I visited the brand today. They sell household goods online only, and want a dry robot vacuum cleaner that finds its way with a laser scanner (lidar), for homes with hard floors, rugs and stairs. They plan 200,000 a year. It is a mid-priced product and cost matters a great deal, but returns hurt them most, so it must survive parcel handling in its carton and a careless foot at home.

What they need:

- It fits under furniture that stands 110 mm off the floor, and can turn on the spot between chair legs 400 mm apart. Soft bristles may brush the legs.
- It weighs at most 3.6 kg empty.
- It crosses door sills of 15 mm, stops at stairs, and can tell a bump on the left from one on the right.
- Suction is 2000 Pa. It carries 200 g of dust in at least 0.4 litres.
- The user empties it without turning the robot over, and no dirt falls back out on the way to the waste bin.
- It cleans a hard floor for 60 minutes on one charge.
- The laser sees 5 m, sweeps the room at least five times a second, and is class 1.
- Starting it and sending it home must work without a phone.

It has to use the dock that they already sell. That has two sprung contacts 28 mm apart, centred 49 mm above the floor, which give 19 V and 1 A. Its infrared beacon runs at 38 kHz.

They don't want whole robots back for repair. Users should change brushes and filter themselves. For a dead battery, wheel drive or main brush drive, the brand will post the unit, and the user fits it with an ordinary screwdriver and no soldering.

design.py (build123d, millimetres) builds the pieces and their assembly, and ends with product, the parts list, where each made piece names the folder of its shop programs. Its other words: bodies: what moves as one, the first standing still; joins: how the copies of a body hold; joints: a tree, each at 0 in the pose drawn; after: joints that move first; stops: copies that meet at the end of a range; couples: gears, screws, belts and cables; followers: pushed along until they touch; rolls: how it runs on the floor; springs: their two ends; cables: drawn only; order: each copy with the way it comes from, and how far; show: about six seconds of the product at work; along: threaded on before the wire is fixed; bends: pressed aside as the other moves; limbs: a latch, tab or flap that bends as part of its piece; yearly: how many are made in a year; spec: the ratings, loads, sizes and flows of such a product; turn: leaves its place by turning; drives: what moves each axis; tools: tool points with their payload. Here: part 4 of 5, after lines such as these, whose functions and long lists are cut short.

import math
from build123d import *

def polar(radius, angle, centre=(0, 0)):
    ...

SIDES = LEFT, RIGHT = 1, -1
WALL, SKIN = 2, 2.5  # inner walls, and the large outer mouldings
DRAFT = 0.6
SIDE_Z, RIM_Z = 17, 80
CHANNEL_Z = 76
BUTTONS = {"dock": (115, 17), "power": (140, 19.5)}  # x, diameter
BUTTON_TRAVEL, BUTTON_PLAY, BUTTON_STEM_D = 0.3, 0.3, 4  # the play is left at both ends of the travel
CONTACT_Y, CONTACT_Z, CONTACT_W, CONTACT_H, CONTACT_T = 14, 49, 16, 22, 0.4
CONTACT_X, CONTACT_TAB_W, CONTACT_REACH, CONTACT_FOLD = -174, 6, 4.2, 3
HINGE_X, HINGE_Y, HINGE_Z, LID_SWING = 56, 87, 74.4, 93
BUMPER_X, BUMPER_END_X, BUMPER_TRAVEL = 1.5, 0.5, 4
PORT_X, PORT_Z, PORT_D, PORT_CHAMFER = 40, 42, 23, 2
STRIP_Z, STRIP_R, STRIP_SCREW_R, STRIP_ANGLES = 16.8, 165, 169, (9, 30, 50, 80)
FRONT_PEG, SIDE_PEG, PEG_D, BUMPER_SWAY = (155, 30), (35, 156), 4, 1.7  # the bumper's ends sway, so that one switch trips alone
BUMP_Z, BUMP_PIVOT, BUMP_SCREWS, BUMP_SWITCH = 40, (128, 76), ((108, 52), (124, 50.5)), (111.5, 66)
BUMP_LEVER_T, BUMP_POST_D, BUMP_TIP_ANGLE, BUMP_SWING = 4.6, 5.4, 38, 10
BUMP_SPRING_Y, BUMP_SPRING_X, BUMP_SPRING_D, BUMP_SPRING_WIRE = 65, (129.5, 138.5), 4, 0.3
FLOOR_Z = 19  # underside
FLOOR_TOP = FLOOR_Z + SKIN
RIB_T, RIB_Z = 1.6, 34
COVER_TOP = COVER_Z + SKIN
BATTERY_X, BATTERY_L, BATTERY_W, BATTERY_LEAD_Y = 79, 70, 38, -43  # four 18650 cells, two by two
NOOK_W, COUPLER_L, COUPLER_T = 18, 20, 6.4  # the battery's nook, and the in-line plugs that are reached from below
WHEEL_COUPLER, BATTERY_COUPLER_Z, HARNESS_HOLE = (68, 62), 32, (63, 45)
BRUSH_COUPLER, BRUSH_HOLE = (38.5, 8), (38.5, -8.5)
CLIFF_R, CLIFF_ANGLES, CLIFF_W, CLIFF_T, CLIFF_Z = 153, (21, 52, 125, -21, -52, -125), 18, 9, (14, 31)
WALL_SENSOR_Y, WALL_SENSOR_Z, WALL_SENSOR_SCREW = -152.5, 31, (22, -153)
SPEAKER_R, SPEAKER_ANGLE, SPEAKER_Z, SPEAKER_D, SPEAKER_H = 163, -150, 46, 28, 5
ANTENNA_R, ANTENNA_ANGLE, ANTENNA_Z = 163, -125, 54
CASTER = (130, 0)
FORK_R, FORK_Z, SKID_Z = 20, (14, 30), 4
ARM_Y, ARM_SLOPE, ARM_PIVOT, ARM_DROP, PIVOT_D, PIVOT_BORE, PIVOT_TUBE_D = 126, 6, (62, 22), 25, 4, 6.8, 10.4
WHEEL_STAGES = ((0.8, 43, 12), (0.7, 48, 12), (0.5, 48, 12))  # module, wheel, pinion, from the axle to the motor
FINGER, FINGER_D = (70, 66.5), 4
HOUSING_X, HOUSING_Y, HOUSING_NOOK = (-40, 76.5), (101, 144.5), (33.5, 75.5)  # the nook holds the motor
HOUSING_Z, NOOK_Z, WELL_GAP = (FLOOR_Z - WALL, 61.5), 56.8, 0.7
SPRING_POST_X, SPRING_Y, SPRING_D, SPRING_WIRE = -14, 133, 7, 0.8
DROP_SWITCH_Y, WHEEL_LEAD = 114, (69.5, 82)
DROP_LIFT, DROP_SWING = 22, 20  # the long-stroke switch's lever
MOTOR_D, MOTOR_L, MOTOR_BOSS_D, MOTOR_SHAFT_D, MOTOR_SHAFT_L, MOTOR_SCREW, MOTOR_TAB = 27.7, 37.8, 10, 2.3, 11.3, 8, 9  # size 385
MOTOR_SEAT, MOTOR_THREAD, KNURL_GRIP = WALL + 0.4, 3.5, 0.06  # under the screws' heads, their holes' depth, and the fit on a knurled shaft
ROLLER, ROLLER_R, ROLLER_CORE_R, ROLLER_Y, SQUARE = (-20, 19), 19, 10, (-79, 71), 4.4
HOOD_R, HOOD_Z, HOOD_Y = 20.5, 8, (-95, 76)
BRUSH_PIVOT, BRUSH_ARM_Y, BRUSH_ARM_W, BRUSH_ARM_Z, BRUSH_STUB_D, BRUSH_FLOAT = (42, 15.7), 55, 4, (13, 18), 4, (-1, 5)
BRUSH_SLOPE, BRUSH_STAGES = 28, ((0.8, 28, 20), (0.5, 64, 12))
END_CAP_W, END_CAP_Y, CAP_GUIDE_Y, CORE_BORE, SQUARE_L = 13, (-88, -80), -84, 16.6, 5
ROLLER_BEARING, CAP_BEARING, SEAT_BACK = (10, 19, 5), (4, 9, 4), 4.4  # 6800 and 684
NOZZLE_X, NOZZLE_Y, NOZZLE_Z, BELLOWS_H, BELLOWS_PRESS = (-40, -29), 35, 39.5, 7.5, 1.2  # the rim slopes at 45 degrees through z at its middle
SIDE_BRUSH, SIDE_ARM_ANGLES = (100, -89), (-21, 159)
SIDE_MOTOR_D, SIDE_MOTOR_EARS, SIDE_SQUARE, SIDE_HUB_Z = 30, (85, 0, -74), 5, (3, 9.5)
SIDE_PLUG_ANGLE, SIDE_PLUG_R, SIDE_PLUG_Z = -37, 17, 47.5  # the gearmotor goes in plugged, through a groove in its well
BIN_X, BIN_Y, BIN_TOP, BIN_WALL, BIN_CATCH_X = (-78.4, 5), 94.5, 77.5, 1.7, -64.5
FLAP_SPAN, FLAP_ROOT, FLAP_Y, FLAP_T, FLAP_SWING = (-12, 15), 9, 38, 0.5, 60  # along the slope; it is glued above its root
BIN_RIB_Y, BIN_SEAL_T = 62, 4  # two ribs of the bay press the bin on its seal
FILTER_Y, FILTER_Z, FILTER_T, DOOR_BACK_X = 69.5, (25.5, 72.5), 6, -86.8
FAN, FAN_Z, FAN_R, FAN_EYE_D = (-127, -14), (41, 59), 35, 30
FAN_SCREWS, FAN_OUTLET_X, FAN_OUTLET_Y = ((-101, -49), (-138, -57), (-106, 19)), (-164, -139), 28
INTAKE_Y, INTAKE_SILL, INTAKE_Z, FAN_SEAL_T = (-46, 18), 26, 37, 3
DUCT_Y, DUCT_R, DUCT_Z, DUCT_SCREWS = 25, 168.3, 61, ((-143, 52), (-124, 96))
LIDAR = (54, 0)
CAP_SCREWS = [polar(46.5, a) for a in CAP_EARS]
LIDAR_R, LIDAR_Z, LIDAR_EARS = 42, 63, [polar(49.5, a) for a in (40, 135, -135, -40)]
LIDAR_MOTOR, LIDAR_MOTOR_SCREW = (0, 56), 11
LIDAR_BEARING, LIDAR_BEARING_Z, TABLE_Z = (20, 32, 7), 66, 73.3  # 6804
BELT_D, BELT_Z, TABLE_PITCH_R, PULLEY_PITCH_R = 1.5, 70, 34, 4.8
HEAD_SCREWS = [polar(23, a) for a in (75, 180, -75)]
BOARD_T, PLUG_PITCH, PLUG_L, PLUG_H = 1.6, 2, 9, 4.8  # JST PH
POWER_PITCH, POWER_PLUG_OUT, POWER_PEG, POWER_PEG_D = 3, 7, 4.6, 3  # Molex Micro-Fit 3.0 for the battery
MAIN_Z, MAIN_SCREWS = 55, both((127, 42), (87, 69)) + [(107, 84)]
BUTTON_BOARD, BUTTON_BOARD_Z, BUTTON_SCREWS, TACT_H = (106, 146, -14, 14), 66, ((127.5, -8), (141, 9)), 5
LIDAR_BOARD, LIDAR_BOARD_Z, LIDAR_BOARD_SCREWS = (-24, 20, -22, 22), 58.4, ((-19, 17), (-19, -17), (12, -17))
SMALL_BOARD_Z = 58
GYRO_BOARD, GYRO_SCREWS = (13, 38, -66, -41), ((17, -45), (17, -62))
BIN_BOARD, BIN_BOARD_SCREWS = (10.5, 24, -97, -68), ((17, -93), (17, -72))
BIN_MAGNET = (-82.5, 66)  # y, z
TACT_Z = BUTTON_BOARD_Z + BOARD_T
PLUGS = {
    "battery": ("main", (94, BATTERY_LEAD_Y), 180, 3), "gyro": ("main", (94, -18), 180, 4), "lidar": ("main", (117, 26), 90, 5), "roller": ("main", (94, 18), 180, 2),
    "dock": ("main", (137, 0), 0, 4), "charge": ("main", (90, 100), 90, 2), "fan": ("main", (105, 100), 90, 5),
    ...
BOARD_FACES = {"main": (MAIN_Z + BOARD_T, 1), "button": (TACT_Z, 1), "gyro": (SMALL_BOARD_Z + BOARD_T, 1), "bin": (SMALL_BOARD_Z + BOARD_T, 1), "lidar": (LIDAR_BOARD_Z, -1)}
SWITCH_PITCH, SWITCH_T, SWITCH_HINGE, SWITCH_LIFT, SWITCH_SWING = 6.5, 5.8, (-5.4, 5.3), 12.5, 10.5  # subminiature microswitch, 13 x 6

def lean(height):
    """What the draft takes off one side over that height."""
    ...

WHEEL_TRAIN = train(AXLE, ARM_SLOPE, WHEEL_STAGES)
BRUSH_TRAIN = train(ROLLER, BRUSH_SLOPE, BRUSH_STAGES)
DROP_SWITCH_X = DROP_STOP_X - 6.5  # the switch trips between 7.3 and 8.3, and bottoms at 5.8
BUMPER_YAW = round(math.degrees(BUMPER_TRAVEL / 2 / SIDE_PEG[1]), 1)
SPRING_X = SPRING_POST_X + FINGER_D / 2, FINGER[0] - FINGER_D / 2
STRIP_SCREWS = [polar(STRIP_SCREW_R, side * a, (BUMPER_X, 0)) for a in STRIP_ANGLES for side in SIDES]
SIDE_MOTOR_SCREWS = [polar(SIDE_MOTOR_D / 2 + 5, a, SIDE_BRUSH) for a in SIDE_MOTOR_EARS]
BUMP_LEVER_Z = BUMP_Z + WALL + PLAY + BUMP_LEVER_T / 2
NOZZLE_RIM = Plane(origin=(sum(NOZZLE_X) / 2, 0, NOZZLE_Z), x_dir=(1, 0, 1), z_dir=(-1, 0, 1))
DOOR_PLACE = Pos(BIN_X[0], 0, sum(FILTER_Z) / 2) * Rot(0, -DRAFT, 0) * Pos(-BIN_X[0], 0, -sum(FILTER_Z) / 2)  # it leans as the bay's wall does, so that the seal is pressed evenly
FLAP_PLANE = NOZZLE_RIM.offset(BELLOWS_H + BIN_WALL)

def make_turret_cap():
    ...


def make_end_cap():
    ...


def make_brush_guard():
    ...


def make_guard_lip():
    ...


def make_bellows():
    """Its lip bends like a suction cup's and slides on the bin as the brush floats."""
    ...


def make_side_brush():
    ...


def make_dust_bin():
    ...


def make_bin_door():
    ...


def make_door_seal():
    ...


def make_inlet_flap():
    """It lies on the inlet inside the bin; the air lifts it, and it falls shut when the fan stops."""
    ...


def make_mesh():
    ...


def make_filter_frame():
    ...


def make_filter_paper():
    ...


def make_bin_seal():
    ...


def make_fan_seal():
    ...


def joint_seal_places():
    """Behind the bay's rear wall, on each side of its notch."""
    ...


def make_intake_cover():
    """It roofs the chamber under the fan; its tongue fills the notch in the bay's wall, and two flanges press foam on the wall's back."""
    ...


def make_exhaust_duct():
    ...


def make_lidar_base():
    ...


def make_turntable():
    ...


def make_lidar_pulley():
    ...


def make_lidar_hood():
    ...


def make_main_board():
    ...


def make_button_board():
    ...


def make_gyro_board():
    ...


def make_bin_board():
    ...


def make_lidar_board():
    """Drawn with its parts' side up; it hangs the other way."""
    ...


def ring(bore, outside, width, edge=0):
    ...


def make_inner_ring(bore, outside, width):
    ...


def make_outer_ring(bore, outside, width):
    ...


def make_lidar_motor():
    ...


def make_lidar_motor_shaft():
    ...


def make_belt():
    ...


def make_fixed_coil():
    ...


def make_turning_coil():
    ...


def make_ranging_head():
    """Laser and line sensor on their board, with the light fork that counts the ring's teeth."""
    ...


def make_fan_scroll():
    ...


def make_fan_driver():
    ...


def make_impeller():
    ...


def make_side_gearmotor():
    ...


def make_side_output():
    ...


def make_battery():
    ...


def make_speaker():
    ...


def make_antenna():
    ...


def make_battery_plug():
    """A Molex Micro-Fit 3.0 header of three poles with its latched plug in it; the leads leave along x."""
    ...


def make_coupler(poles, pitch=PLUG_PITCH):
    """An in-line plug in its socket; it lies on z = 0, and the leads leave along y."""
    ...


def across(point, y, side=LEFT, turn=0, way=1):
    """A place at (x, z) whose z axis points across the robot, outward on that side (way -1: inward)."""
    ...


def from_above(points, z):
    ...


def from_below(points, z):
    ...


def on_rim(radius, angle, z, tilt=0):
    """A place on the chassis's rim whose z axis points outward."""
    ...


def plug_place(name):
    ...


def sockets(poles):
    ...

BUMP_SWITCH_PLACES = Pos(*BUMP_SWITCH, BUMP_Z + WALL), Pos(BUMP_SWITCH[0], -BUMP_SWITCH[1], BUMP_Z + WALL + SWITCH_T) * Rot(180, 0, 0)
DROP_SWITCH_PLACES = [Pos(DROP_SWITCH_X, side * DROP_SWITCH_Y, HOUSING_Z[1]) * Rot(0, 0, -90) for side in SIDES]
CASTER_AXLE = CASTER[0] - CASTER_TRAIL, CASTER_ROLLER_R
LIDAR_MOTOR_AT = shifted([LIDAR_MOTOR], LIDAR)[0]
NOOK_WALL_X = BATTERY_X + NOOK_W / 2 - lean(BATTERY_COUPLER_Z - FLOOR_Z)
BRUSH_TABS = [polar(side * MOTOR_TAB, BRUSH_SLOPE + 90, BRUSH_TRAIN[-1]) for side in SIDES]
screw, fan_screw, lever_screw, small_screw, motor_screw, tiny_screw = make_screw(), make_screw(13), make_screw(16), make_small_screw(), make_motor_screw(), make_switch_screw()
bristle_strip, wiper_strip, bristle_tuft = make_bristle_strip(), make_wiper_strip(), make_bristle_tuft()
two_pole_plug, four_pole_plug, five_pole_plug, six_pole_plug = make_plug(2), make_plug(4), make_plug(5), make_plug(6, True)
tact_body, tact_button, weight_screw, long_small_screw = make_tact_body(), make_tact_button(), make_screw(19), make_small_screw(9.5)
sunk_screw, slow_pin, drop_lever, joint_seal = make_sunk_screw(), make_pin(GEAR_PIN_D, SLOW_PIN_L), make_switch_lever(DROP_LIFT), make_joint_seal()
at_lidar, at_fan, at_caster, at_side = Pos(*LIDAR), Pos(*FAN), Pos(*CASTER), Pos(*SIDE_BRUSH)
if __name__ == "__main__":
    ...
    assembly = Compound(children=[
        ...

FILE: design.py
        *[across(ROLLER, 0, LEFT, BRUSH_SLOPE + turn) * bristle_strip for turn in (0, 180)],  # Bristle strip
        *[across(ROLLER, 0, LEFT, BRUSH_SLOPE + turn) * wiper_strip for turn in (90, 270)],  # Wiper strip
        across(ROLLER, 0) * make_end_cap(),  # End cap-1
        across(ROLLER, END_CAP_Y[1] - CAP_BEARING[2]) * make_inner_ring(*CAP_BEARING),  # Cap bearing inner-1
        across(ROLLER, END_CAP_Y[1] - CAP_BEARING[2]) * make_outer_ring(*CAP_BEARING),  # Cap bearing outer-1
        Location() * make_brush_guard(),  # Brush guard-1
        Location() * make_guard_lip(),  # Guard lip-1
        NOZZLE_RIM.location * make_bellows(),  # Bellows-1
        at_side * make_side_gearmotor(),  # Side gearmotor-1
        *[place * screw for place in from_below(SIDE_MOTOR_SCREWS, FLOOR_Z - WALL)],  # Gearmotor screw
        at_side * Rot(0, 0, SIDE_ARM_ANGLES[0]) * make_side_output(),  # Side gearmotor shaft-1
        at_side * Rot(0, 0, SIDE_ARM_ANGLES[0]) * make_side_brush(),  # Side brush-1
        *[at_side * Rot(0, 0, angle) * bristle_tuft for angle in SIDE_ARM_ANGLES],  # Bristle tuft
        from_below([SIDE_BRUSH], SIDE_HUB_Z[0] + 1.9)[0] * small_screw,  # Side brush screw-1

        Location() * make_dust_bin(),  # Dust bin-1
        FLAP_PLANE.location * make_inlet_flap(),  # Inlet flap-1
        DOOR_PLACE * make_bin_door(),  # Bin door-1
        DOOR_PLACE * make_door_seal(),  # Door seal-1
        Plane.YZ.offset(BIN_X[1] - BIN_WALL - 3).location * Pos(*BIN_MAGNET) * ring(0, 10, 3),  # Bin magnet-1
        DOOR_PLACE * make_mesh(),  # Mesh-1
        DOOR_PLACE * make_filter_frame(),  # Filter frame-1
        DOOR_PLACE * make_filter_paper(),  # Filter paper-1
        DOOR_PLACE * Plane.YZ.offset(DOOR_BACK_X - BIN_SEAL_T).location * make_bin_seal(),  # Bin seal-1
        Location() * make_intake_cover(),  # Intake cover-1
        *[place * joint_seal for place in joint_seal_places()],  # Joint seal
        Pos(*FAN, INTAKE_Z + WALL) * make_fan_seal(),  # Fan seal-1
        at_fan * make_fan_scroll(),  # Fan scroll-1
        at_fan * make_fan_driver(),  # Fan driver-1
        at_fan * make_impeller(),  # Impeller-1
        *[place * fan_screw for place in from_above(FAN_SCREWS, FAN_Z[0] + 1.5)],  # Fan screw
        Location() * make_exhaust_duct(),  # Exhaust duct-1
        *[place * screw for place in from_above(DUCT_SCREWS, DUCT_Z + WALL)],  # Duct screw

        at_lidar * make_turret_cap(),  # Turret cap-1
        *[at_lidar * place * small_screw for place in from_above(CAP_SCREWS, CHANNEL_Z + 1.4)],  # Cap screw
        at_lidar * make_lidar_base(),  # Lidar base-1
        *[at_lidar * place * screw for place in from_below(LIDAR_EARS, LIDAR_Z)],  # Lidar screw
        Pos(*LIDAR, LIDAR_BEARING_Z) * make_inner_ring(*LIDAR_BEARING),  # Lidar bearing inner-1
        Pos(*LIDAR, LIDAR_BEARING_Z) * make_outer_ring(*LIDAR_BEARING),  # Lidar bearing outer-1
        at_lidar * make_turntable(),  # Turntable-1
        at_lidar * make_ranging_head(),  # Ranging head-1
        at_lidar * make_lidar_hood(),  # Lidar hood-1
        *[at_lidar * place * long_small_screw for place in from_below(HEAD_SCREWS, TABLE_Z)],  # Hood screw
        at_lidar * make_fixed_coil(),  # Fixed coil-1
        at_lidar * make_turning_coil(),  # Turning coil-1
        Pos(*LIDAR_MOTOR_AT, LIDAR_Z) * make_lidar_motor(),  # Lidar motor-1
        Pos(*LIDAR_MOTOR_AT, LIDAR_Z) * make_lidar_motor_shaft(),  # Lidar motor shaft-1
        *[Pos(*LIDAR_MOTOR_AT) * Pos(side * LIDAR_MOTOR_SCREW, 0, LIDAR_Z + MOTOR_SEAT) * motor_screw for side in SIDES],  # Lidar motor screw
        Pos(*LIDAR_MOTOR_AT) * make_lidar_pulley(),  # Lidar pulley-1
        at_lidar * make_belt(),  # Lidar belt-1
        from_below([LIDAR], LIDAR_BOARD_Z + BOARD_T)[0] * make_lidar_board(),  # Lidar board-1
        *[at_lidar * place * small_screw for place in from_below(LIDAR_BOARD_SCREWS, LIDAR_BOARD_Z)],  # Lidar board screw

        Pos(BATTERY_X, 0, COVER_TOP) * make_battery(),  # Battery-1
        Pos(NOOK_WALL_X, BATTERY_LEAD_Y, BATTERY_COUPLER_Z) * Rot(0, -DRAFT - 90, 0) * Rot(0, 0, 90) * make_coupler(3, POWER_PITCH),  # Battery coupler-1
        plug_place("battery") * make_battery_plug(),  # Three pole plug-1
        Pos(0, 0, MAIN_Z) * make_main_board(),  # Main board-1
        *[place * screw for place in from_above(MAIN_SCREWS, MAIN_Z + BOARD_T)],  # Main board screw
        Pos(0, 0, BUTTON_BOARD_Z) * make_button_board(),  # Button board-1
        *[place * small_screw for place in from_below(BUTTON_SCREWS, BUTTON_BOARD_Z)],  # Button board screw
        *[Pos(x, 0, TACT_Z) * tact_body for x, _ in BUTTONS.values()],  # Tactile switch
        *[Pos(x, 0, TACT_Z) * tact_button for x, _ in BUTTONS.values()],  # Tactile plunger
        Pos(0, 0, SMALL_BOARD_Z) * make_gyro_board(),  # Gyro board-1
        Pos(0, 0, SMALL_BOARD_Z) * make_bin_board(),  # Bin sensor board-1
        *[place * small_screw for place in from_above(GYRO_SCREWS + BIN_BOARD_SCREWS, SMALL_BOARD_Z + BOARD_T)],  # Small board screw
        *[plug_place(name) * two_pole_plug for name in sockets(2)],  # Two pole plug
        *[plug_place(name) * four_pole_plug for name in sockets(4)],  # Four pole plug
        *[plug_place(name) * five_pole_plug for name in sockets(5)],  # Five pole plug
        *[plug_place(name) * six_pole_plug for name in sockets(6)],  # Six pole plug
        on_rim(SPEAKER_R, SPEAKER_ANGLE, SPEAKER_Z) * make_speaker(),  # Speaker-1
        on_rim(ANTENNA_R + lean(ANTENNA_Z - FLOOR_TOP) - 0.3, ANTENNA_ANGLE, ANTENNA_Z, DRAFT) * make_antenna(),  # Antenna-1
    ])


# The product

WHITE, BLACK, NATURAL, IR_GLASS = "#f2f2f4 plastic", "#1c1c1e plastic", "#ece9df plastic", "#141016 plastic"
UP, DOWN, FRONT, BACK = [0, 0, 1], [0, 0, -1], [1, 0, 0], [-1, 0, 0]
HANDS = ("left", LEFT, 1), ("right", RIGHT, 2)  # name, side, number of its copies


def made(material, finish, *names, **more):
    return {name: {"folder": name.lower().replace(" ", "_"), "material": material, "finish": finish, **more} for name in names}


def bought(what, *names, **more):
    return {name: {"bought": what, **more} for name in names}


def tapped(reach):
    return [{"male": False, "d": 2.5, "pitch": 0.45, "from": [x, 0, 0], "to": [x, 0, -MOTOR_THREAD]} for x in (-reach, reach)]


def one(*names, number=1):
    return [f"{name}-{number}" for name in names]


def every(name, count, first=1):
    return [f"{name}-{first + k}" for k in range(count)]


def plug_copy(name):
    poles = PLUGS[name][3]
    return f"{ {2: 'Two', 3: 'Three', 4: 'Four', 5: 'Five', 6: 'Six'}[poles]} pole plug-{sockets(poles).index(name) + 1}"


def plugs_on(board_name):
    return [plug_copy(name) for name, row in PLUGS.items() if row[0] == board_name]


def xyz(point, y=0):
    return [point[0], y, point[1]]


def hinged(name, on, at, axis, swing=None, **more):
    return {"name": name, "type": "hinge", "on": on, "moves": name, "at": list(at), "axis": list(axis), **({"range": swing} if swing else {}), **more}


def slide(name, at, axis, travel, **more):
    return {"name": name, "type": "slide", "on": "chassis", "moves": name, "at": list(at), "axis": axis, "range": [0, travel], **more}


def switch_hinge(name, place, swing):
    pivot = place * Pos(*SWITCH_HINGE, SWITCH_T / 2)
    return hinged(name, "chassis", pivot.position, -pivot.z_axis.direction, [0, swing])


def gearing(follows, drive, stage, pinion, wheel):
    return {"follows": follows, "drive": drive, "ratio": -stage[1] / stage[2], "between": [pinion, wheel]}


def put(names, way=None, travel=30, **more):
    return {"put": [names] if isinstance(names, str) else names, **({"from": way, "travel": travel} if way else {}), **more}


def group(name, *steps):
    return {"group": name, "steps": list(steps)}


def wheel_module(hand, side, n):
    """The steps that build one wheel module aside, and put it in from below."""
    out, inward, own = [0, side, 0], [0, -side, 0], hand.capitalize()
    return [
        group(f"{hand} wheel", put(f"Wheel hub-{n}"), put(f"Tyre-{n}", in_place="poured")),  # injection moulded over the hub
        group(
            f"{hand} arm", put(f"{own} wheel arm-1"), put(f"Outer bush-{n}", out), put(f"Inner bush-{n}", inward),
            put(one("Wheel motor", "Wheel motor shaft", number=n), inward), put(every("Wheel motor screw", 2, 2 * n - 1), out),
            put(f"Encoder board-{n}", inward), put(f"Encoder magnet-{n}", inward), put(f"Wheel pinion-{n}", out), put(one("Gear pin", "Slow gear pin", number=n), out),
            put(f"Fast gear-{n}", out), put(f"Axle gear-{n}", out), put(f"Wheel axle-{n}", out, 45), put(f"Slow gear-{n}", out), put(f"@{hand} wheel", inward, 70),
            put(f"{own} gear cover-1", out), put(every("Arm screw", 3, 3 * n - 2), out)),
        group(
            f"{hand} module", put(f"{own} wheel housing-1"), put(f"@{hand} arm", DOWN, 80), put(f"Pivot pin-{n}", out, 80),
            put(one("Drop switch", "Drop switch lever", number=n), UP), put(f"Drop switch screw-{n}", UP), put(f"Wheel spring-{n}", UP)),
        put(f"@{hand} module", DOWN, 80), put(f"Wheel coupler-{n}", DOWN),
    ]


def bump_sensor(hand, n):
    return [
        group(
            f"{hand} bump sensor", put(f"{hand.capitalize()} bump holder-1"), put(one("Bump switch", "Bump switch lever", number=n), UP), put(f"Bump switch screw-{n}", UP),
            put(f"Bump lever-{n}", UP), put(f"Lever spring-{n}", UP)),
        put(f"@{hand} bump sensor", UP, 50),
    ]


def socket(name, reach, aside=0):
    """A plug's mouth, and a point that far along the way that its lead leaves."""
    mouth = POWER_PLUG_OUT if name == "battery" else 2
    local = [(0, aside, 8 + r) if PLUGS[name][2] is None else (mouth + r, aside, PLUG_H / 2) for r in (0, reach)]
    return [tuple((plug_place(name) * Pos(*point)).position) for point in local]


def lead(d, colour, points, start="chassis"):
    """A cable along straight runs, with a bend of 3.5 diameters' radius at each corner."""
    points = [Vector(p) for p in points]
    ways = [(b - a).normalized() for a, b in zip(points, points[1:])]
    stations = [(points[0], ways[0])]
    for corner, before, after in zip(points[1:], ways, ways[1:]):
        reach = max(3.5 * d * math.tan(math.radians(before.get_angle(after)) / 2), d)
        stations += [(corner - before * reach, before), (corner + after * reach, after)]
    stations.append((points[-1], ways[-1]))
    if start != "chassis":
        del stations[1:3]  # the first bend hangs free, as slack for the joint
    through = [["chassis" if k else start, [round(v, 2) for v in p], [round(v, 3) for v in way]] for k, (p, way) in enumerate(stations)]
    return {"d": d, "finish": f"{colour} rubber", "through": through}


def pair(d, points, apart, start="chassis", colours=("red", "black")):
    """Two leads side by side, shifted each way from the points."""
    points, apart = [Vector(p) for p in points], Vector(apart)
    ways = [(points[1] - points[0]).normalized(), *[Vector()] * (len(points) - 2), (points[-1] - points[-2]).normalized()]
    return [lead(d, colour, [p + (apart - way * apart.dot(way)) * side for p, way in zip(points, ways)], start) for colour, side in zip(colours, SIDES)]


def sided(points, side):
    return [(x, side * y, z) for x, y, z in points]


def along_rim(z, side, first=0):
    return [(x, side * y, z) for x, y in RIM_WAY[first:]]


def side_leads(hand, side):
    drop_x, switch_z, bump_z = HOUSING_X[1] - 3.5, HOUSING_Z[1] + SWITCH_T / 2, BUMP_Z + WALL + SWITCH_T / 2
    (inner_y, outer_y), coupler_z = (WHEEL_COUPLER[1] + end * COUPLER_L / 2 for end in (-1, 1)), UNDER_Z
    cliff, side_cliff, rear_cliff = (polar(CLIFF_R, a) for a in CLIFF_ANGLES[:3])
    ends = {name: socket(f"{hand} {name}", reach)[::-1] for name, reach in (("front cliff", 13), ("bump", 11), ("side cliff", 7), ("rear cliff", 7), ("wheel", 7.2))}
    low = lambda name, z: [(*ends[name][0][:2], z), *ends[name]]
    pigtail = [(62, WHEEL_LEAD[1], 30.5), (*WHEEL_LEAD, 30.5), (*WHEEL_LEAD, coupler_z), (WHEEL_LEAD[0], outer_y, coupler_z)]
    harness = [(HARNESS_HOLE[0], inner_y, coupler_z), (*HARNESS_HOLE, coupler_z), (*HARNESS_HOLE, RIB_Z + 4), (HARNESS_HOLE[0], 59, RIB_Z + 4), (77, 64, RIB_Z + 4), (77, 64, ends["wheel"][0][2])]
    return [
        lead(1.6, "black", sided([(cliff[0] + 1.5, cliff[1] - 3.7, z) for z in (CLIFF_Z[1], 46)], side) + low("front cliff", 46)),
        lead(1.6, "black", sided([(*side_cliff, CLIFF_Z[1]), (*side_cliff, 51), (122, 108, 51)], side) + ends["side cliff"]),
        lead(1.6, "black", sided([(*rear_cliff, CLIFF_Z[1]), (*rear_cliff, 61.5)], side) + along_rim(61.5, side, 2) + sided([(118, 113, 58)], side) + ends["rear cliff"]),
        lead(1.2, "black", sided([(BUMP_SWITCH[0], BUMP_SWITCH[1] - 5, bump_z), (BUMP_SWITCH[0], 55.5, bump_z), (130, 56, 49.5)], side) + low("bump", 49.5)),
        *pair(1.7, sided(pigtail, side), (0.9, 0.9 * side, 0), f"{hand} arm"),
        lead(1.2, "blue", sided([(DROP_SWITCH_X - 5, DROP_SWITCH_Y, switch_z), (31.5, DROP_SWITCH_Y, switch_z), (31.5, 104.6, switch_z), (drop_x, 104.6, switch_z),
                                 (drop_x, 104.6, coupler_z), (drop_x, outer_y, coupler_z)], side)),
        *pair(1.7, sided(harness, side) + ends["wheel"], (1, -0.6 * side, 0)),
    ]


RIM_WAY = (-140, 88), (-112, 118), (-64, 153), (-20, 162), (30, 160), (72, 150.5), (84, 145)  # the harnesses' way along the rim
TAB_X, TAB_Z = CONTACT_X + CONTACT_REACH + 0.6, CONTACT_Z + CONTACT_H / 2 - 2
COUPLER_X = NOOK_WALL_X - COUPLER_T / 2
AERIAL_SOCKET = 98.4, -83
SIDE_PLUG, SIDE_BEND = (polar(SIDE_PLUG_R + out, SIDE_PLUG_ANGLE, SIDE_BRUSH) for out in (0, 4.6))
UNDER_Z, LOOP_Z = FLOOR_Z - COUPLER_T / 2 - 0.6, 68  # leads under the floor, and the service loops over the main board

PACK_LEAD = [(COUPLER_X - 12.2, -BATTERY_L / 2, 44), *[(COUPLER_X + x, BATTERY_LEAD_Y, z) for x, z in ((-12.2, 44), (-12.2, 15), (0, 15), (0, BATTERY_COUPLER_Z - COUPLER_L / 2))]]
POWER_LEAD = [*[(COUPLER_X, BATTERY_LEAD_Y, BATTERY_COUPLER_Z + COUPLER_L / 2 + z) for z in (0, 2)], *socket("battery", 8)[::-1]]
MOTOR_385 = "brushed DC motor 385 with knurled, flatted shaft and rear shaft, 12 V 8 W, 9500 rpm, 0.008 N m"
LIDAR_MOTOR_NAME = "flat brushed DC motor 32 x 17.5 with knurled shaft, 5 V, 3100 rpm"
SIDE_GEARMOTOR = "geared DC motor 12 V 2 W, 40:1, 240 rpm, square output, two-pole socket"
BLOWER = "brushless motor with centrifugal fan and driver, 14.4 V 20 W, 15000 rpm, 2000 Pa"
MICROSWITCH = "lever microswitch 12.8 x 6.5 x 5.8, 3 A, solder tabs"
LONG_MICROSWITCH = "long-stroke lever microswitch 12.8 x 6.5 x 5.8, 0.1 A, operating position 7.8 +-0.5, solder tabs"
TACT_SWITCH = "tactile switch 6 x 6 x 5, surface mount, 1.6 N"
FILTER = "pleated E11 paper filter in a frame, 139 x 47 x 6"
MOTOR_TORQUE, STAGE_EFFICIENCY = 0.008, 0.9
WHEEL_TORQUE, ROLLER_TORQUE = (round(MOTOR_TORQUE * math.prod(STAGE_EFFICIENCY * wheel / pinion for _, wheel, pinion in stages), 3) for stages in (WHEEL_STAGES, BRUSH_STAGES))
LID_AXIS, ARM_AXIS = [0, 1, 0], [0, -1, 0]

product = {
    "name": "Lidar robot vacuum cleaner",
    "yearly": 200000,
    "pieces": {
        **made("ABS", WHITE, "Chassis", "Upper shell", "Bottom cover", "Front plate", "Lid", "Bumper", "Bumper strip"),
        **made("PC-ABS", WHITE, "Turret cap"),
        **made("PC", WHITE, "Dock button", "Power button"),
        **made("PC", IR_GLASS, "Front window", "Side lens"),
        **made("PC", "clear", "Dust bin", "Bin door"),
        **made("ABS", BLACK, "Left wheel housing", "Right wheel housing", "Left wheel arm", "Right wheel arm", "Left gear cover", "Right gear cover", "Wheel hub"),
        **made("ABS", BLACK, "Brush frame", "Brush gear case", "Brush gear cover", "Brush guard", "Roller core", "Left bump holder", "Right bump holder"),
        **made("ABS", BLACK, "Intake cover", "Exhaust duct", "Lidar base", "Turntable", "Lidar hood"),
        **made("acetal (POM)", NATURAL, "Bump lever", "Wheel pinion", "Slow gear", "Drive gear", "Roller plug", "End cap", "Pivot block", "Lidar pulley", "Caster roller"),
        **made("acetal (POM)", BLACK, "Caster fork"),
        "Brush pinion": {"folder": "wheel_pinion", "material": "acetal (POM)", "finish": NATURAL},
        **made("PA6", NATURAL, "Fast gear", "Axle gear", "Brush gear"),
        **made("PA6-GF30", NATURAL, "Lid hinge"),
        **made("TPE", "#2a2a2c rubber", "Tyre"),
        **made("TPE", WHITE, "Side brush"),
        **made("rubber", "black rubber", "Guard lip"),
        **made("rubber", "black rubber", "Bellows", "Inlet flap", flexible=True),
        **made("foam", "dark grey foam", "Bin seal", "Fan seal", "Joint seal"),
        **made("sintered steel", "blackened steel", "Nose weight"),
        **made("cold-heading steel C10C", "zinc steel", "Wheel axle", "Caster stem"),
        **made("stainless spring steel 301", "stainless steel", "Bumper leaf spring", flexible=True),
        **made("brass C260", "nickel", "Charging contact", set=True),
        **made("spring steel", "steel", "Wheel spring", "Lever spring"),
        **made("FR4", "green plastic", "Main board", "Button board", "Gyro board", "Bin sensor board", "Lidar board", "Encoder board"),
        **bought("TAPPING 2.9x9.5", "Shell screw", "Cover screw", "Nose screw", "Holder screw", "Sensor screw", "Housing screw", "Block screw", "Gearmotor screw", "Duct screw", "Lidar screw", "Main board screw"),
        **bought("TAPPING 2.9x13", "Fan screw"),
        **bought("TAPPING 2.9x16", "Lever screw"),
        **bought("TAPPING 2.9x19", "Weight screw"),
        **bought("TAPPING 2.2x6.5", "Arm screw", "Brush case screw", "Brush cover screw", "Side brush screw", "Cap screw", "Lidar board screw", "Button board screw", "Small board screw"),
        **bought("TAPPING 2.2x9.5", "Hood screw", "Hinge screw"),
        **bought("countersunk tapping screw ISO 7050 ST2.2 x 6.5", "Strip screw", material="steel", finish="zinc steel", grams=0.15,
                 threads=[{"male": True, "d": 2.2, "pitch": -0.8, "from": [0, 0, -1], "to": [0, 0, -6.5]}]),
        **bought("TAPPING 1.8x10", "Bump switch screw", "Drop switch screw"),
        **bought("ISO7045 M2.5x5", "Wheel motor screw", "Brush motor screw", "Lidar motor screw"),  # with a patch of thread lock
        **bought("ISO7089 M3", "Lever washer"),
        **bought("MAGNET 10x3", "Bin magnet"),
        **bought("MAGNET 8x2", "Catch magnet"),
        **bought("needle roller DIN 5402-3, 2 x 13.8", "Gear pin", "Brush gear pin", material="bearing steel 100Cr6", finish="steel", grams=0.34),
        **bought("needle roller DIN 5402-3, 2 x 15.8", "Slow gear pin", material="bearing steel 100Cr6", finish="steel", grams=0.39),
        **bought("steel pin 3 x 22, knurled at one end", "Caster axle", material="steel", finish="zinc steel", grams=1.2),
        **bought("ISO2338 4x70", "Pivot pin"),
        **bought("BEARING 6800", "Drive bearing inner", "Drive bearing outer"),
        **bought("BEARING 684", "Cap bearing inner", "Cap bearing outer"),
        **bought("BEARING 6804", "Lidar bearing inner", "Lidar bearing outer"),
        **bought("sintered bronze bush 6 x 10 x 6", "Outer bush", "Inner bush", material="sintered bronze SINT-A50, oil-soaked", finish="bronze, brass-coloured", grams=2),
        **bought(MOTOR_385, "Wheel motor", "Brush motor", material="steel", finish="zinc steel", grams=73, threads=tapped(MOTOR_SCREW)),
        **bought(MOTOR_385, "Wheel motor shaft", "Brush motor shaft", material="steel", finish="steel", grams=2),
        **bought(LIDAR_MOTOR_NAME, "Lidar motor", material="steel", finish="zinc steel", grams=40, threads=tapped(LIDAR_MOTOR_SCREW)),
        **bought(LIDAR_MOTOR_NAME, "Lidar motor shaft", material="steel", finish="steel", grams=0.5),
        **bought(SIDE_GEARMOTOR, "Side gearmotor", material="ABS", finish=BLACK, grams=55),
        **bought(SIDE_GEARMOTOR, "Side gearmotor shaft", material="acetal (POM)", finish=NATURAL, grams=1),
        **bought(BLOWER, "Fan scroll", material="PBT-GF30", finish=BLACK, grams=95),
        **bought(BLOWER, "Fan driver", material="FR4", finish="green plastic", grams=10),
        **bought(BLOWER, "Impeller", material="PBT-GF30", finish=BLACK, grams=25),
        **bought("eight-pole bonded ferrite ring magnet 10 x 2.3 x 2.5", "Encoder magnet", material="ferrite", finish="dark grey", grams=0.7),
        **bought(MICROSWITCH, "Bump switch", material="pbt", finish="black plastic", grams=0.5),
        **bought(MICROSWITCH, "Bump switch lever", material="stainless steel 301", finish="stainless steel", grams=0.1),
        **bought(LONG_MICROSWITCH, "Drop switch", material="pbt", finish="black plastic", grams=0.5),
        **bought(LONG_MICROSWITCH, "Drop switch lever", material="stainless steel 301", finish="stainless steel", grams=0.1),
        **bought(TACT_SWITCH, "Tactile switch", material="pa6", finish="black plastic", grams=0.25),
        **bought(TACT_SWITCH, "Tactile plunger", material="pom", finish="grey plastic", grams=0.03),
        **bought("infrared reflex sensor, 3.3 V 20 mA, in a clear case 18 x 9 x 17", "Cliff sensor", material="PC", finish=IR_GLASS, grams=3),
        **bought("infrared distance sensor, 3.3 V 20 mA", "Wall sensor", material="PC", finish=IR_GLASS, grams=5),
        **bought("infrared receiver block, two 38 kHz receivers, 3.3 V", "Dock receiver", material="ABS", finish=BLACK, grams=9),
        **bought("laser triangulation ranging module, class 1, 5 V 1 W, 6 m, with rectifier and regulator for its coil", "Ranging head", material="PC", finish=BLACK, grams=28),
        **bought("rotary transformer coil, primary, 5 V, 47 uH, 0.6 ohm", "Fixed coil", material="copper", finish="copper", grams=2.5),
        **bought("rotary transformer coil, secondary, 5 V, 56 uH, 0.8 ohm", "Turning coil", material="copper", finish="copper", grams=2),
        **bought("round drive belt 1.5 mm, endless, 240 long", "Lidar belt", material="polyurethane", finish="black", grams=0.5, flexible=True),
        **bought("lithium-ion battery pack 4S1P 18650, 14.4 V 2600 mAh, with protection board and thermistor", "Battery", material="steel", finish="blue plastic", grams=205),
        **bought("mylar cone speaker, 28 across, 8 ohm, 0.5 W", "Speaker", material="steel", finish="zinc steel", grams=5),
        **bought("self-adhesive flexible Wi-Fi antenna 24 x 10, 2.4 GHz", "Antenna", material="polyimide", finish="black plastic", grams=0.3),
        **bought("JST PH socket and plug, 2 poles, side entry, 2 A", "Two pole plug", material="pa6", finish=NATURAL, grams=0.3),
        **bought("JST PH socket and plug, 4 poles, side entry, 2 A", "Four pole plug", material="pa6", finish=NATURAL, grams=0.5),
        **bought("JST PH socket and plug, 5 poles, side entry, 2 A", "Five pole plug", material="pa6", finish=NATURAL, grams=0.55),
        **bought("JST PH socket and plug, 6 poles, top entry, 2 A", "Six pole plug", material="pa6", finish=NATURAL, grams=0.6),
        **bought("keyed in-line plug and socket, 6 poles, 2 A", "Wheel coupler", material="pa6", finish=NATURAL, grams=1.5),
        **bought("keyed in-line plug and socket, 2 poles, 2 A", "Brush coupler", material="pa6", finish=NATURAL, grams=0.7),
        **bought("Molex Micro-Fit 3.0 keyed in-line plug and socket, 3 poles, 8.5 A", "Battery coupler", material="pa6", finish=BLACK, grams=2),
        **bought("Molex Micro-Fit 3.0 socket and plug, 3 poles, side entry, 8.5 A", "Three pole plug", material="pa6", finish=BLACK, grams=1.5),
        **bought("self-adhesive foam sealing strip 1.6 x 1.5, 480 long", "Door seal", material="foam", finish="dark grey foam", grams=0.2),
        **bought("push-on flag receptacle 2.8 x 0.4, 5 A", "Motor terminal", material="brass", finish="nickel", grams=0.2),
        **bought("nylon bristle strip, 9 high", "Bristle strip", material="nylon bristles", finish="#30343a plastic", grams=3),
        **bought("rubber wiper strip 1.5 x 8", "Wiper strip", material="rubber", finish="#c8552a rubber", grams=2),
        **bought("nylon bristle tuft, 0.15 filaments", "Bristle tuft", material="nylon bristles", finish="#c9cbd2 plastic", grams=0.3),
        **bought("nylon filter mesh, 80 threads an inch", "Mesh", material="fabric", finish="grey fabric", grams=1),
        **bought(FILTER, "Filter frame", material="ABS", finish="dark grey plastic", grams=7),
        **bought(FILTER, "Filter paper", material="paper", finish="white paper", grams=4),
    },
    "bodies": {
        "chassis": ["Chassis-1"],
        "lid": ["Lid-1", "Catch magnet-2", *every("Lid hinge", 2), *every("Hinge screw", 4)],
        **{f"{name} button": [f"{name.capitalize()} button-1", f"Tactile plunger-{n}"] for n, name in enumerate(BUTTONS, 1)},
        "bumper": [*one("Bumper", "Front window", "Side lens", "Bumper strip"), *every("Strip screw", len(STRIP_SCREWS))],
        **{body: members for hand, _, n in HANDS for body, members in {
            f"{hand} bump lever": [f"Bump lever-{n}"],
            f"{hand} bump switch": [f"Bump switch lever-{n}"],
            f"{hand} drop switch": [f"Drop switch lever-{n}"],
            f"{hand} arm": [f"{hand.capitalize()} wheel arm-1", f"{hand.capitalize()} gear cover-1", *one("Wheel motor", "Encoder board", "Outer bush", "Inner bush", number=n),
                            *every("Arm screw", 3, 3 * n - 2), *every("Wheel motor screw", 2, 2 * n - 1), *one("Gear pin", "Slow gear pin", number=n)],
            f"{hand} wheel": one("Wheel axle", "Axle gear", "Wheel hub", "Tyre", number=n),
            f"{hand} slow gear": [f"Slow gear-{n}"],
            f"{hand} fast gear": [f"Fast gear-{n}"],
            f"{hand} rotor": one("Wheel motor shaft", "Wheel pinion", "Encoder magnet", number=n),
        }.items()},
        "caster": one("Caster fork", "Caster stem", "Caster axle"),
        "caster roller": ["Caster roller-1"],
        "brush frame": [*one("Brush frame", "Brush gear case", "Brush gear cover", "Brush motor", "Brush gear pin", "Drive bearing outer", "End cap", "Cap bearing outer", "Brush guard", "Guard lip", "Bellows"),
                        *every("Brush case screw", 2), *every("Brush cover screw", 3), *every("Brush motor screw", 2), *every("Motor terminal", 2)],
        "roller": [*one("Roller core", "Roller plug", "Drive gear", "Drive bearing inner", "Cap bearing inner"), *every("Bristle strip", 2), *every("Wiper strip", 2)],
        "brush gear": ["Brush gear-1"],
        "brush rotor": one("Brush motor shaft", "Brush pinion"),
        "side brush": [*one("Side gearmotor shaft", "Side brush", "Side brush screw"), *every("Bristle tuft", 2)],
        "bin": one("Dust bin", "Bin magnet", "Inlet flap", "Bin door", "Door seal", "Mesh", "Filter frame", "Filter paper", "Bin seal"),
        "fan": ["Impeller-1"],
        "lidar": [*one("Turntable", "Lidar bearing outer", "Ranging head", "Lidar hood", "Turning coil"), *every("Hood screw", 3)],
        "lidar rotor": one("Lidar motor shaft", "Lidar pulley"),
    },
    "joins": [
        # plate and caster catch on ramps and come off with a firm pull; guard and bin door have latches that a finger frees
        ["Front plate-1", "Upper shell-1", "snap"], ["Caster stem-1", "Chassis-1", "snap"], *[[part, "Caster fork-1", "press"] for part in one("Caster stem", "Caster axle")],
        ["Front window-1", "Bumper-1", "weld"], ["Side lens-1", "Bumper-1", "weld"],
        *[[f"{name.capitalize()} button-1", f"Tactile plunger-{n}", "rests"] for n, name in enumerate(BUTTONS, 1)],
        ["Catch magnet-1", "Upper shell-1", "glue"], ["Catch magnet-2", "Lid-1", "glue"],
        *[[coupler, "Chassis-1", "glue"] for coupler in ["Battery coupler-1", "Brush coupler-1", *every("Wheel coupler", 2)]],  # the socket is stuck on with tape, and its plug pulls out
        ["Speaker-1", "Chassis-1", "glue"], ["Antenna-1", "Chassis-1", "glue"], *[[seal, "Intake cover-1", "glue"] for seal in ["Fan seal-1", *every("Joint seal", 2)]],
        *[[sensor, "Chassis-1", "press"] for sensor in every("Cliff sensor", len(CLIFF_ANGLES))],
        *[join for hand, _, n in HANDS for join in (
            [f"Charging contact-{n}", "Upper shell-1", "stake"],  # its tabs are folded over
            [f"Tactile switch-{n}", "Button board-1", "solder"], [f"Pivot pin-{n}", f"{hand.capitalize()} wheel housing-1", "press"],
            *[[part, f"{hand.capitalize()} wheel arm-1", "press"] for part in one("Outer bush", "Inner bush", number=n)],
            *[[part, f"Wheel motor shaft-{n}", "press"] for part in one("Wheel pinion", "Encoder magnet", number=n)],
            *[[part, f"Wheel axle-{n}", "press"] for part in one("Axle gear", "Wheel hub", number=n)],
            [f"Encoder board-{n}", f"Wheel motor-{n}", "solder"], [f"Tyre-{n}", f"Wheel hub-{n}", "overmould"])],
        ["Brush pinion-1", "Brush motor shaft-1", "press"], *[[terminal, "Brush motor-1", "press"] for terminal in every("Motor terminal", 2)],
        ["Drive bearing outer-1", "Brush gear case-1", "press"], ["Drive bearing inner-1", "Drive gear-1", "press"],
        ["Cap bearing outer-1", "End cap-1", "press"], ["Cap bearing inner-1", "Roller plug-1", "press"], ["Roller plug-1", "Roller core-1", "press"],
        *[[strip, "Roller core-1", "glue"] for strip in every("Bristle strip", 2) + every("Wiper strip", 2)],
        ["Brush guard-1", "Brush frame-1", "snap"], ["Guard lip-1", "Brush guard-1", "glue"], ["Bellows-1", "Brush frame-1", "glue"],
        *[["Side brush-1", tuft, "overmould"] for tuft in every("Bristle tuft", 2)],
        ["Bin door-1", "Dust bin-1", "snap"], ["Bin magnet-1", "Dust bin-1", "glue"], ["Mesh-1", "Bin door-1", "glue"], ["Filter frame-1", "Bin door-1", "press"], ["Bin seal-1", "Filter frame-1", "glue"],
        ["Inlet flap-1", "Dust bin-1", "glue"], ["Door seal-1", "Bin door-1", "glue"],
        ["Lidar bearing inner-1", "Lidar base-1", "press"], ["Lidar bearing outer-1", "Turntable-1", "press"], ["Lidar pulley-1", "Lidar motor shaft-1", "press"],
        ["Fixed coil-1", "Lidar base-1", "glue"], ["Turning coil-1", "Turntable-1", "glue"],  # their pins are also soldered to the boards
        *[[copy, f"{name.capitalize()}{' sensor' * (name == 'bin')} board-1", "solder"] for name in BOARD_FACES for copy in plugs_on(name)],
    ],
    "joints": [
        *[joint for hand, side, n in HANDS for joint in (
            hinged(f"{hand} arm", "chassis", xyz(ARM_PIVOT, side * ARM_Y), ARM_AXIS, [0, ARM_DROP], lifted=True),
            *[hinged(f"{hand} {name}", f"{hand} arm", xyz(centre, side * ARM_Y), [0, 1, 0]) for name, centre in zip(("wheel", "slow gear", "fast gear", "rotor"), WHEEL_TRAIN)],
            switch_hinge(f"{hand} drop switch", DROP_SWITCH_PLACES[n - 1], DROP_SWING),
            hinged(f"{hand} bump lever", "chassis", (BUMP_PIVOT[0], side * BUMP_PIVOT[1], BUMP_LEVER_Z), [0, 0, side], [0, BUMP_SWING]),
            switch_hinge(f"{hand} bump switch", BUMP_SWITCH_PLACES[n - 1], SWITCH_SWING))],
        hinged("caster", "chassis", (*CASTER, FORK_Z[1]), UP),
        hinged("caster roller", "caster", xyz(CASTER_AXLE), [0, 1, 0]),
        hinged("brush frame", "chassis", xyz(BRUSH_PIVOT), [0, 1, 0], list(BRUSH_FLOAT), holds_by="load", lifted=True),  # it rides on the floor by its own weight
        *[hinged(name, "brush frame", xyz(centre, HOOD_Y[1]), [0, 1, 0]) for name, centre in zip(("roller", "brush gear", "brush rotor"), BRUSH_TRAIN)],
        hinged("side brush", "chassis", (*SIDE_BRUSH, SIDE_HUB_Z[1]), UP),
        hinged("fan", "chassis", (*FAN, FAN_Z[1]), UP),
        hinged("lidar", "chassis", (*LIDAR, TABLE_Z), UP),
        hinged("lidar rotor", "chassis", (*LIDAR_MOTOR_AT, BELT_Z), UP),
        {"name": "bumper", "type": "turn-slide", "on": "chassis", "moves": "bumper", "at": [FRONT_PEG[0], 0, STRIP_Z], "axis": BACK, "about": UP,
         "range": {"slide": [0, BUMPER_TRAVEL], "turn": [-BUMPER_YAW, BUMPER_YAW]}, "after": {"bumper.slide": BUMPER_TRAVEL / 2}},  # the side pegs end its turn
        hinged("lid", "chassis", (HINGE_X, 0, HINGE_Z), LID_AXIS, [0, LID_SWING], holds_by="hand"),  # its magnets keep it shut, and its weight keeps it open past centre
        slide("bin", (sum(BIN_X) / 2, 0, BIN_TOP), UP, RIM_Z - FLOOR_TOP, comes_out=True, holds_by=["Bin seal-1", "Chassis-1"], after={"lid": LID_SWING}),
        *[slide(f"{name} button", (x, 0, CHANNEL_Z), DOWN, BUTTON_TRAVEL) for name, (x, _) in BUTTONS.items()],
    ],
    "stops": [
        *[stop for hand, _, n in HANDS for stop in (
            {"joint": f"{hand} arm", "at": at, "between": [f"{hand.capitalize()} wheel arm-1", f"{hand.capitalize()} wheel housing-1"]} for at in (0, ARM_DROP))],
        *[{"joint": "bumper.slide", "at": at, "between": ["Bumper strip-1", "Chassis-1"]} for at in (0, BUMPER_TRAVEL)],
        {"joint": "brush frame", "at": BRUSH_FLOAT[0], "between": ["Brush frame-1", "Bottom cover-1"]},
        {"joint": "brush frame", "at": BRUSH_FLOAT[1], "between": ["Brush frame-1", "Chassis-1"]},
        {"joint": "bin", "at": 0, "between": ["Dust bin-1", "Chassis-1"]},
        {"joint": "lid", "at": 0, "between": ["Lid-1", "Upper shell-1"]},
        {"joint": "lid", "at": LID_SWING, "between": ["Lid hinge-1", "Upper shell-1"]},
        *[{"joint": f"{name} button", "at": BUTTON_TRAVEL, "between": one("Tactile plunger", "Tactile switch", number=n)} for n, name in enumerate(BUTTONS, 1)],
    ],
    "couples": [
        *[couple for hand, _, n in HANDS for couple in (
            gearing(f"{hand} slow gear", f"{hand} wheel", WHEEL_STAGES[0], f"Slow gear-{n}", f"Axle gear-{n}"),
            gearing(f"{hand} fast gear", f"{hand} slow gear", WHEEL_STAGES[1], f"Fast gear-{n}", f"Slow gear-{n}"),
            gearing(f"{hand} rotor", f"{hand} fast gear", WHEEL_STAGES[2], f"Wheel pinion-{n}", f"Fast gear-{n}"))],
        gearing("brush gear", "roller", BRUSH_STAGES[0], "Brush gear-1", "Drive gear-1"),
        gearing("brush rotor", "brush gear", BRUSH_STAGES[1], "Brush pinion-1", "Brush gear-1"),
        {"follows": "lidar rotor", "drive": "lidar", "between": ["Lidar pulley-1", "Turntable-1"], "belt": "Lidar belt-1"},
    ],
    "followers": [
        *[follower for hand, _, n in HANDS for follower in (
            {"joint": f"{hand} bump lever", "between": [f"Bump lever-{n}", "Bumper-1"], "toward": -1},
            {"joint": f"{hand} bump switch", "between": [f"Bump switch lever-{n}", f"Bump lever-{n}"], "toward": -1},
            {"joint": f"{hand} drop switch", "between": [f"Drop switch lever-{n}", f"{hand.capitalize()} wheel arm-1"], "toward": -1})],
    ],
    "limbs": [{"name": "flap", "of": "Inlet flap-1", "box": [[FLAP_SPAN[0] - 1, -FLAP_Y - 1, -1], [FLAP_ROOT, FLAP_Y + 1, 1]], "at": list(FLAP_PLANE.from_local_coords((FLAP_ROOT, 0, FLAP_T))),
               "axis": [0, 1, 0], "range": [0, FLAP_SWING]}],
    "bends": [["Bumper leaf spring-1", "Bumper-1"], ["Bellows-1", "Dust bin-1"]],
    "springs": [
        spring for hand, side, n in HANDS for spring in (
            {"copy": f"Wheel spring-{n}", "from": ["chassis", [SPRING_X[0], side * SPRING_Y, FINGER[1]]], "to": [f"{hand} arm", [SPRING_X[1], side * SPRING_Y, FINGER[1]]]},
            {"copy": f"Lever spring-{n}", "from": [f"{hand} bump lever", [BUMP_SPRING_X[0], side * BUMP_SPRING_Y, BUMP_LEVER_Z]], "to": ["chassis", [BUMP_SPRING_X[1], side * BUMP_SPRING_Y, BUMP_LEVER_Z]]})
    ],
    "rolls": {"along": FRONT, "wheels": [["left wheel", "Tyre-1"], ["right wheel", "Tyre-2"], ["caster roller", "Caster roller-1"]]},
    "drives": [
        # the 385 motor stalls at 4.3 A; at the drivers' limit of 1.5 A it gives twice its rated torque
        *[{"joint": f"{hand} wheel", "by": one("Wheel motor", "Wheel motor shaft", number=n), "rated": WHEEL_TORQUE, "peak": 2 * WHEEL_TORQUE, "speed": 480} for hand, _, n in HANDS],
        {"joint": "roller", "by": one("Brush motor", "Brush motor shaft"), "rated": ROLLER_TORQUE, "peak": 2 * ROLLER_TORQUE, "speed": 6600},
        {"joint": "side brush", "by": one("Side gearmotor", "Side gearmotor shaft"), "rated": 0.02, "peak": 0.044, "speed": 1200},  # 0.08 at its stall of 0.6 A; the driver allows 0.33 A
        {"joint": "lidar", "by": one("Lidar motor", "Lidar motor shaft"), "rated": 0.008, "peak": 0.04, "speed": 2160},
        {"joint": "fan", "by": one("Fan scroll", "Impeller"), "rated": 0.009, "peak": 0.02, "speed": 90000},
    ],
    "tools": [{"on": "Dust bin-1", "at": [sum(BIN_X) / 2, 0, NOZZLE_Z], "payload_kg": 0.2}],
    # Rails
    #   14.4 V, 3.7 A in use and 6.7 A with every driver at its limit: the battery, by 0.75 mm2 wires and 8.5 A plugs, through a 7 A fuse and
    #   the main switch, a MOSFET that the power button turns on and the controller holds; it feeds all motor drivers and the fan. Off, 35 uA flow.
    #   5 V, 2 A: step-down converter, which the controller shuts off in standby; it feeds the lidar, its motor and the speaker's amplifier.
    #   3.3 V, 2 A: step-down converter; it feeds the controller, the mapping and Wi-Fi module, the encoders and all sensors.
    #   19 V, 1 A from the dock: the rear contacts, by the red and the black lead. It feeds both converters through a diode, so that a flat robot
    #   wakes, and a BQ24610 charger that needs no controller: 0.1 A into a flat pack, then 0.7 A to 16.8 V, between 0 and 45 C by the pack's thermistor.
    # Drives and inputs, all on the main board unless named
    #   Wheel motors: one DRV8871 bridge each, limited to 1.5 A; Hall encoder and drop switch share the six-pole coupler and plug.
    #   Roller and side brush motors: one DRV8870 each, limited to 1.5 and 0.33 A, by two-pole plugs; the controller reads both shunts and stops at a jam.
    #   Fan: its own brushless driver, with supply, PWM and speed signal in one four-core lead.
    #   Lidar motor: a MOSFET on the lidar board; rotary transformer: a bridge and a series capacitor there. Ranges come down the axis by light and on by UART.
    #   Cliff, wall and dock sensors, bump switches, buttons, gyro and bin sensor: controller inputs, each by its own plug; the charger reports contact with the dock.
    #   Battery, charging contacts and brush and lidar motors have a red and a black wire, the thermistor a white one; each wheel has a red two-core
    #   motor lead and a black signal lead. Lidar, gyro and bin sensor have a red supply pair and a blue signal pair.
    #   All other leads are sheathed, with a core for each pole in use.
    #   Four-pole plugs on the main board carry 3.3 V only. Fan and lidar have five poles, with 14.4 V on the first and 5 V on the second;
    #   each leaves the other's pole empty, so that swapped leads get no supply.
    #   No axis has a brake, and there is no emergency stop: at the power button or a drop switch the controller shuts off all drivers,
    #   and at a long press the main switch. The 12 V motors get their voltage by PWM.
    "cables": [
        *[cable for hand, side, _ in HANDS for cable in side_leads(hand, side)],
        *[cable for points in (PACK_LEAD, POWER_LEAD) for cable in (*pair(1.7, points, (0, 1.9, 0)), lead(1.2, "white", points))],
        lead(1.3, "red", [(TAB_X, CONTACT_Y, TAB_Z), (TAB_X, CONTACT_Y, 70.4), (-160, 48, 70.4), *along_rim(70.4, LEFT), (91, 126, 70.4), *socket("charge", 8, -1)[::-1]]),
        lead(1.3, "black", [(TAB_X, -CONTACT_Y, TAB_Z), (TAB_X, -CONTACT_Y, 68.9), (-166, 18, 68.9), (-159, 48, 68.9), *along_rim(68.9, LEFT), (89, 126, 68.9), *socket("charge", 8, 1)[::-1]]),
        lead(2, "black", [(FAN[0], FAN[1] + 20, 67.7), (FAN[0], 40, 67.7), (-126, 96, 67), *along_rim(67, LEFT, 1), (105, 126, 67), *socket("fan", 8)[::-1]]),
        lead(1.3, "red", [*[(*polar(r, SPEAKER_ANGLE), z) for r, z in ((SPEAKER_R - 3.7, SPEAKER_Z + 9), (SPEAKER_R - 9, SPEAKER_Z + 9), (SPEAKER_R - 9, 67))], *along_rim(67, RIGHT, 1), (87, -126, 67), *socket("speaker", 8)[::-1]]),
        lead(1.1, "grey", [*[(*polar(ANTENNA_R - 0.5, ANTENNA_ANGLE), z) for z in (ANTENNA_Z, 69)], *along_rim(69, RIGHT, 2), (AERIAL_SOCKET[0], -126, 69), (*AERIAL_SOCKET, 69), (*AERIAL_SOCKET, MAIN_Z + BOARD_T + 3.2)]),
        lead(1.6, "black", [(PORT_X + 5, WALL_SENSOR_Y, PORT_Z + 10), (PORT_X + 5, WALL_SENSOR_Y, 64), *along_rim(64, RIGHT, 5), (97, -126, 64), *socket("wall", 8)[::-1]]),
        # the side motor's lead is long enough to plug it in below the chassis
        *pair(1.2, [(*SIDE_PLUG, SIDE_PLUG_Z), (*SIDE_BEND, SIDE_PLUG_Z), (110, -113, 38), (85, -113, 38), (85, -113, 48), (107, -110, 48), *socket("side brush", 8)[::-1]], (0.7, -0.7, 0)),
        *[lead(1.3, colour, [(x + 2, 34, z + 1), (drop_x, 34, z + 1), (drop_x, 34, UNDER_Z), (BRUSH_COUPLER[0] + side, 34 + side, UNDER_Z), (BRUSH_COUPLER[0] + side, BRUSH_COUPLER[1] + COUPLER_L / 2, UNDER_Z)], "brush frame")
          for colour, (x, z), drop_x, side in zip(("red", "black"), BRUSH_TABS, (27.5, 25.5), SIDES)],
        *pair(1.3, [(BRUSH_COUPLER[0], BRUSH_COUPLER[1] - COUPLER_L / 2, UNDER_Z), (*BRUSH_HOLE, UNDER_Z), (*BRUSH_HOLE, 44), (BRUSH_HOLE[0], 29, 44), (BRUSH_HOLE[0], 29, 59), (76, 29, 59),
                    *socket("roller", 8)[::-1]], (0.75, -0.75, 0)),
        *pair(1.3, [*socket("gyro board", 6), (56, -38, 59), *socket("gyro", 8)[::-1]], (0, 0, 0.7), colours=("red", "blue")),
        *pair(1.3, [*socket("bin board", 5.7), socket("bin sensor", 1)[0]], (0, 0, 0.7), colours=("red", "blue")),
        # the loops in the lidar's and the buttons' leads let the upper half be held 120 above its place while they are plugged in
        *pair(1.3, [*socket("lidar board", 5), (90, 0, 60.8), (102, 0, 60.8), (102, 22, LOOP_Z), (102, 78, LOOP_Z), (117, 78, LOOP_Z), (117, 48, LOOP_Z), *socket("lidar", 8)[::-1]], (0, 0, 0.7), colours=("red", "blue")),
        lead(1.5, "black", [*socket("button board", 70), (126, -86, LOOP_Z + 2), (126, -54, LOOP_Z), *socket("buttons", 12)[::-1]]),
        *pair(1, socket("lidar motor", 17.2), (1, 0, 0)),
        lead(1.6, "black", socket("dock", 10)),
    ],
    "order": [
        put("Chassis-1"), put(every("Cliff sensor", len(CLIFF_ANGLES)), DOWN),
        put("Nose weight-1", UP, 50), put(every("Weight screw", 2), UP),
        put("Bumper leaf spring-1", UP, 50), put("Dock receiver-1", UP, 40), put(every("Nose screw", 2), UP),
        *bump_sensor("left", 1), *bump_sensor("right", 2), put(every("Holder screw", 4), UP), put(every("Lever washer", 2), UP), put(every("Lever screw", 2), UP),
        put("Wall sensor-1", UP, 50), put("Sensor screw-1", UP),
        group("intake", put("Intake cover-1"), put(every("Joint seal", 2), FRONT)), put("@intake", UP, 50),
        put("Fan seal-1", UP, 40), put(one("Fan scroll", "Fan driver", "Impeller"), UP, 40), put(every("Fan screw", 3), UP),
        put("Exhaust duct-1", UP, 60), put(every("Duct screw", 2), UP), put("Speaker-1", UP, 45), put("Antenna-1", [*polar(-1, ANTENNA_ANGLE), 0], 10),
        group("gyro board", put("Gyro board-1"), put(plugs_on("gyro"), UP)), put("@gyro board", UP),
        group("bin board", put("Bin sensor board-1"), put(plugs_on("bin"), UP)), put("@bin board", UP), put(every("Small board screw", 4), UP),
        group("main board", put("Main board-1"), put(plugs_on("main"), UP)), put("@main board", UP), put(every("Main board screw", len(MAIN_SCREWS)), UP),
        group(
            "turret", put("Turntable-1"), put(one("Lidar bearing outer", "Lidar bearing inner"), DOWN), put("Turning coil-1", DOWN),
            put("Ranging head-1", UP), put("Lidar hood-1", UP), put(every("Hood screw", 3), DOWN)),
        group("lidar board", put("Lidar board-1"), put(plugs_on("lidar"), DOWN)),
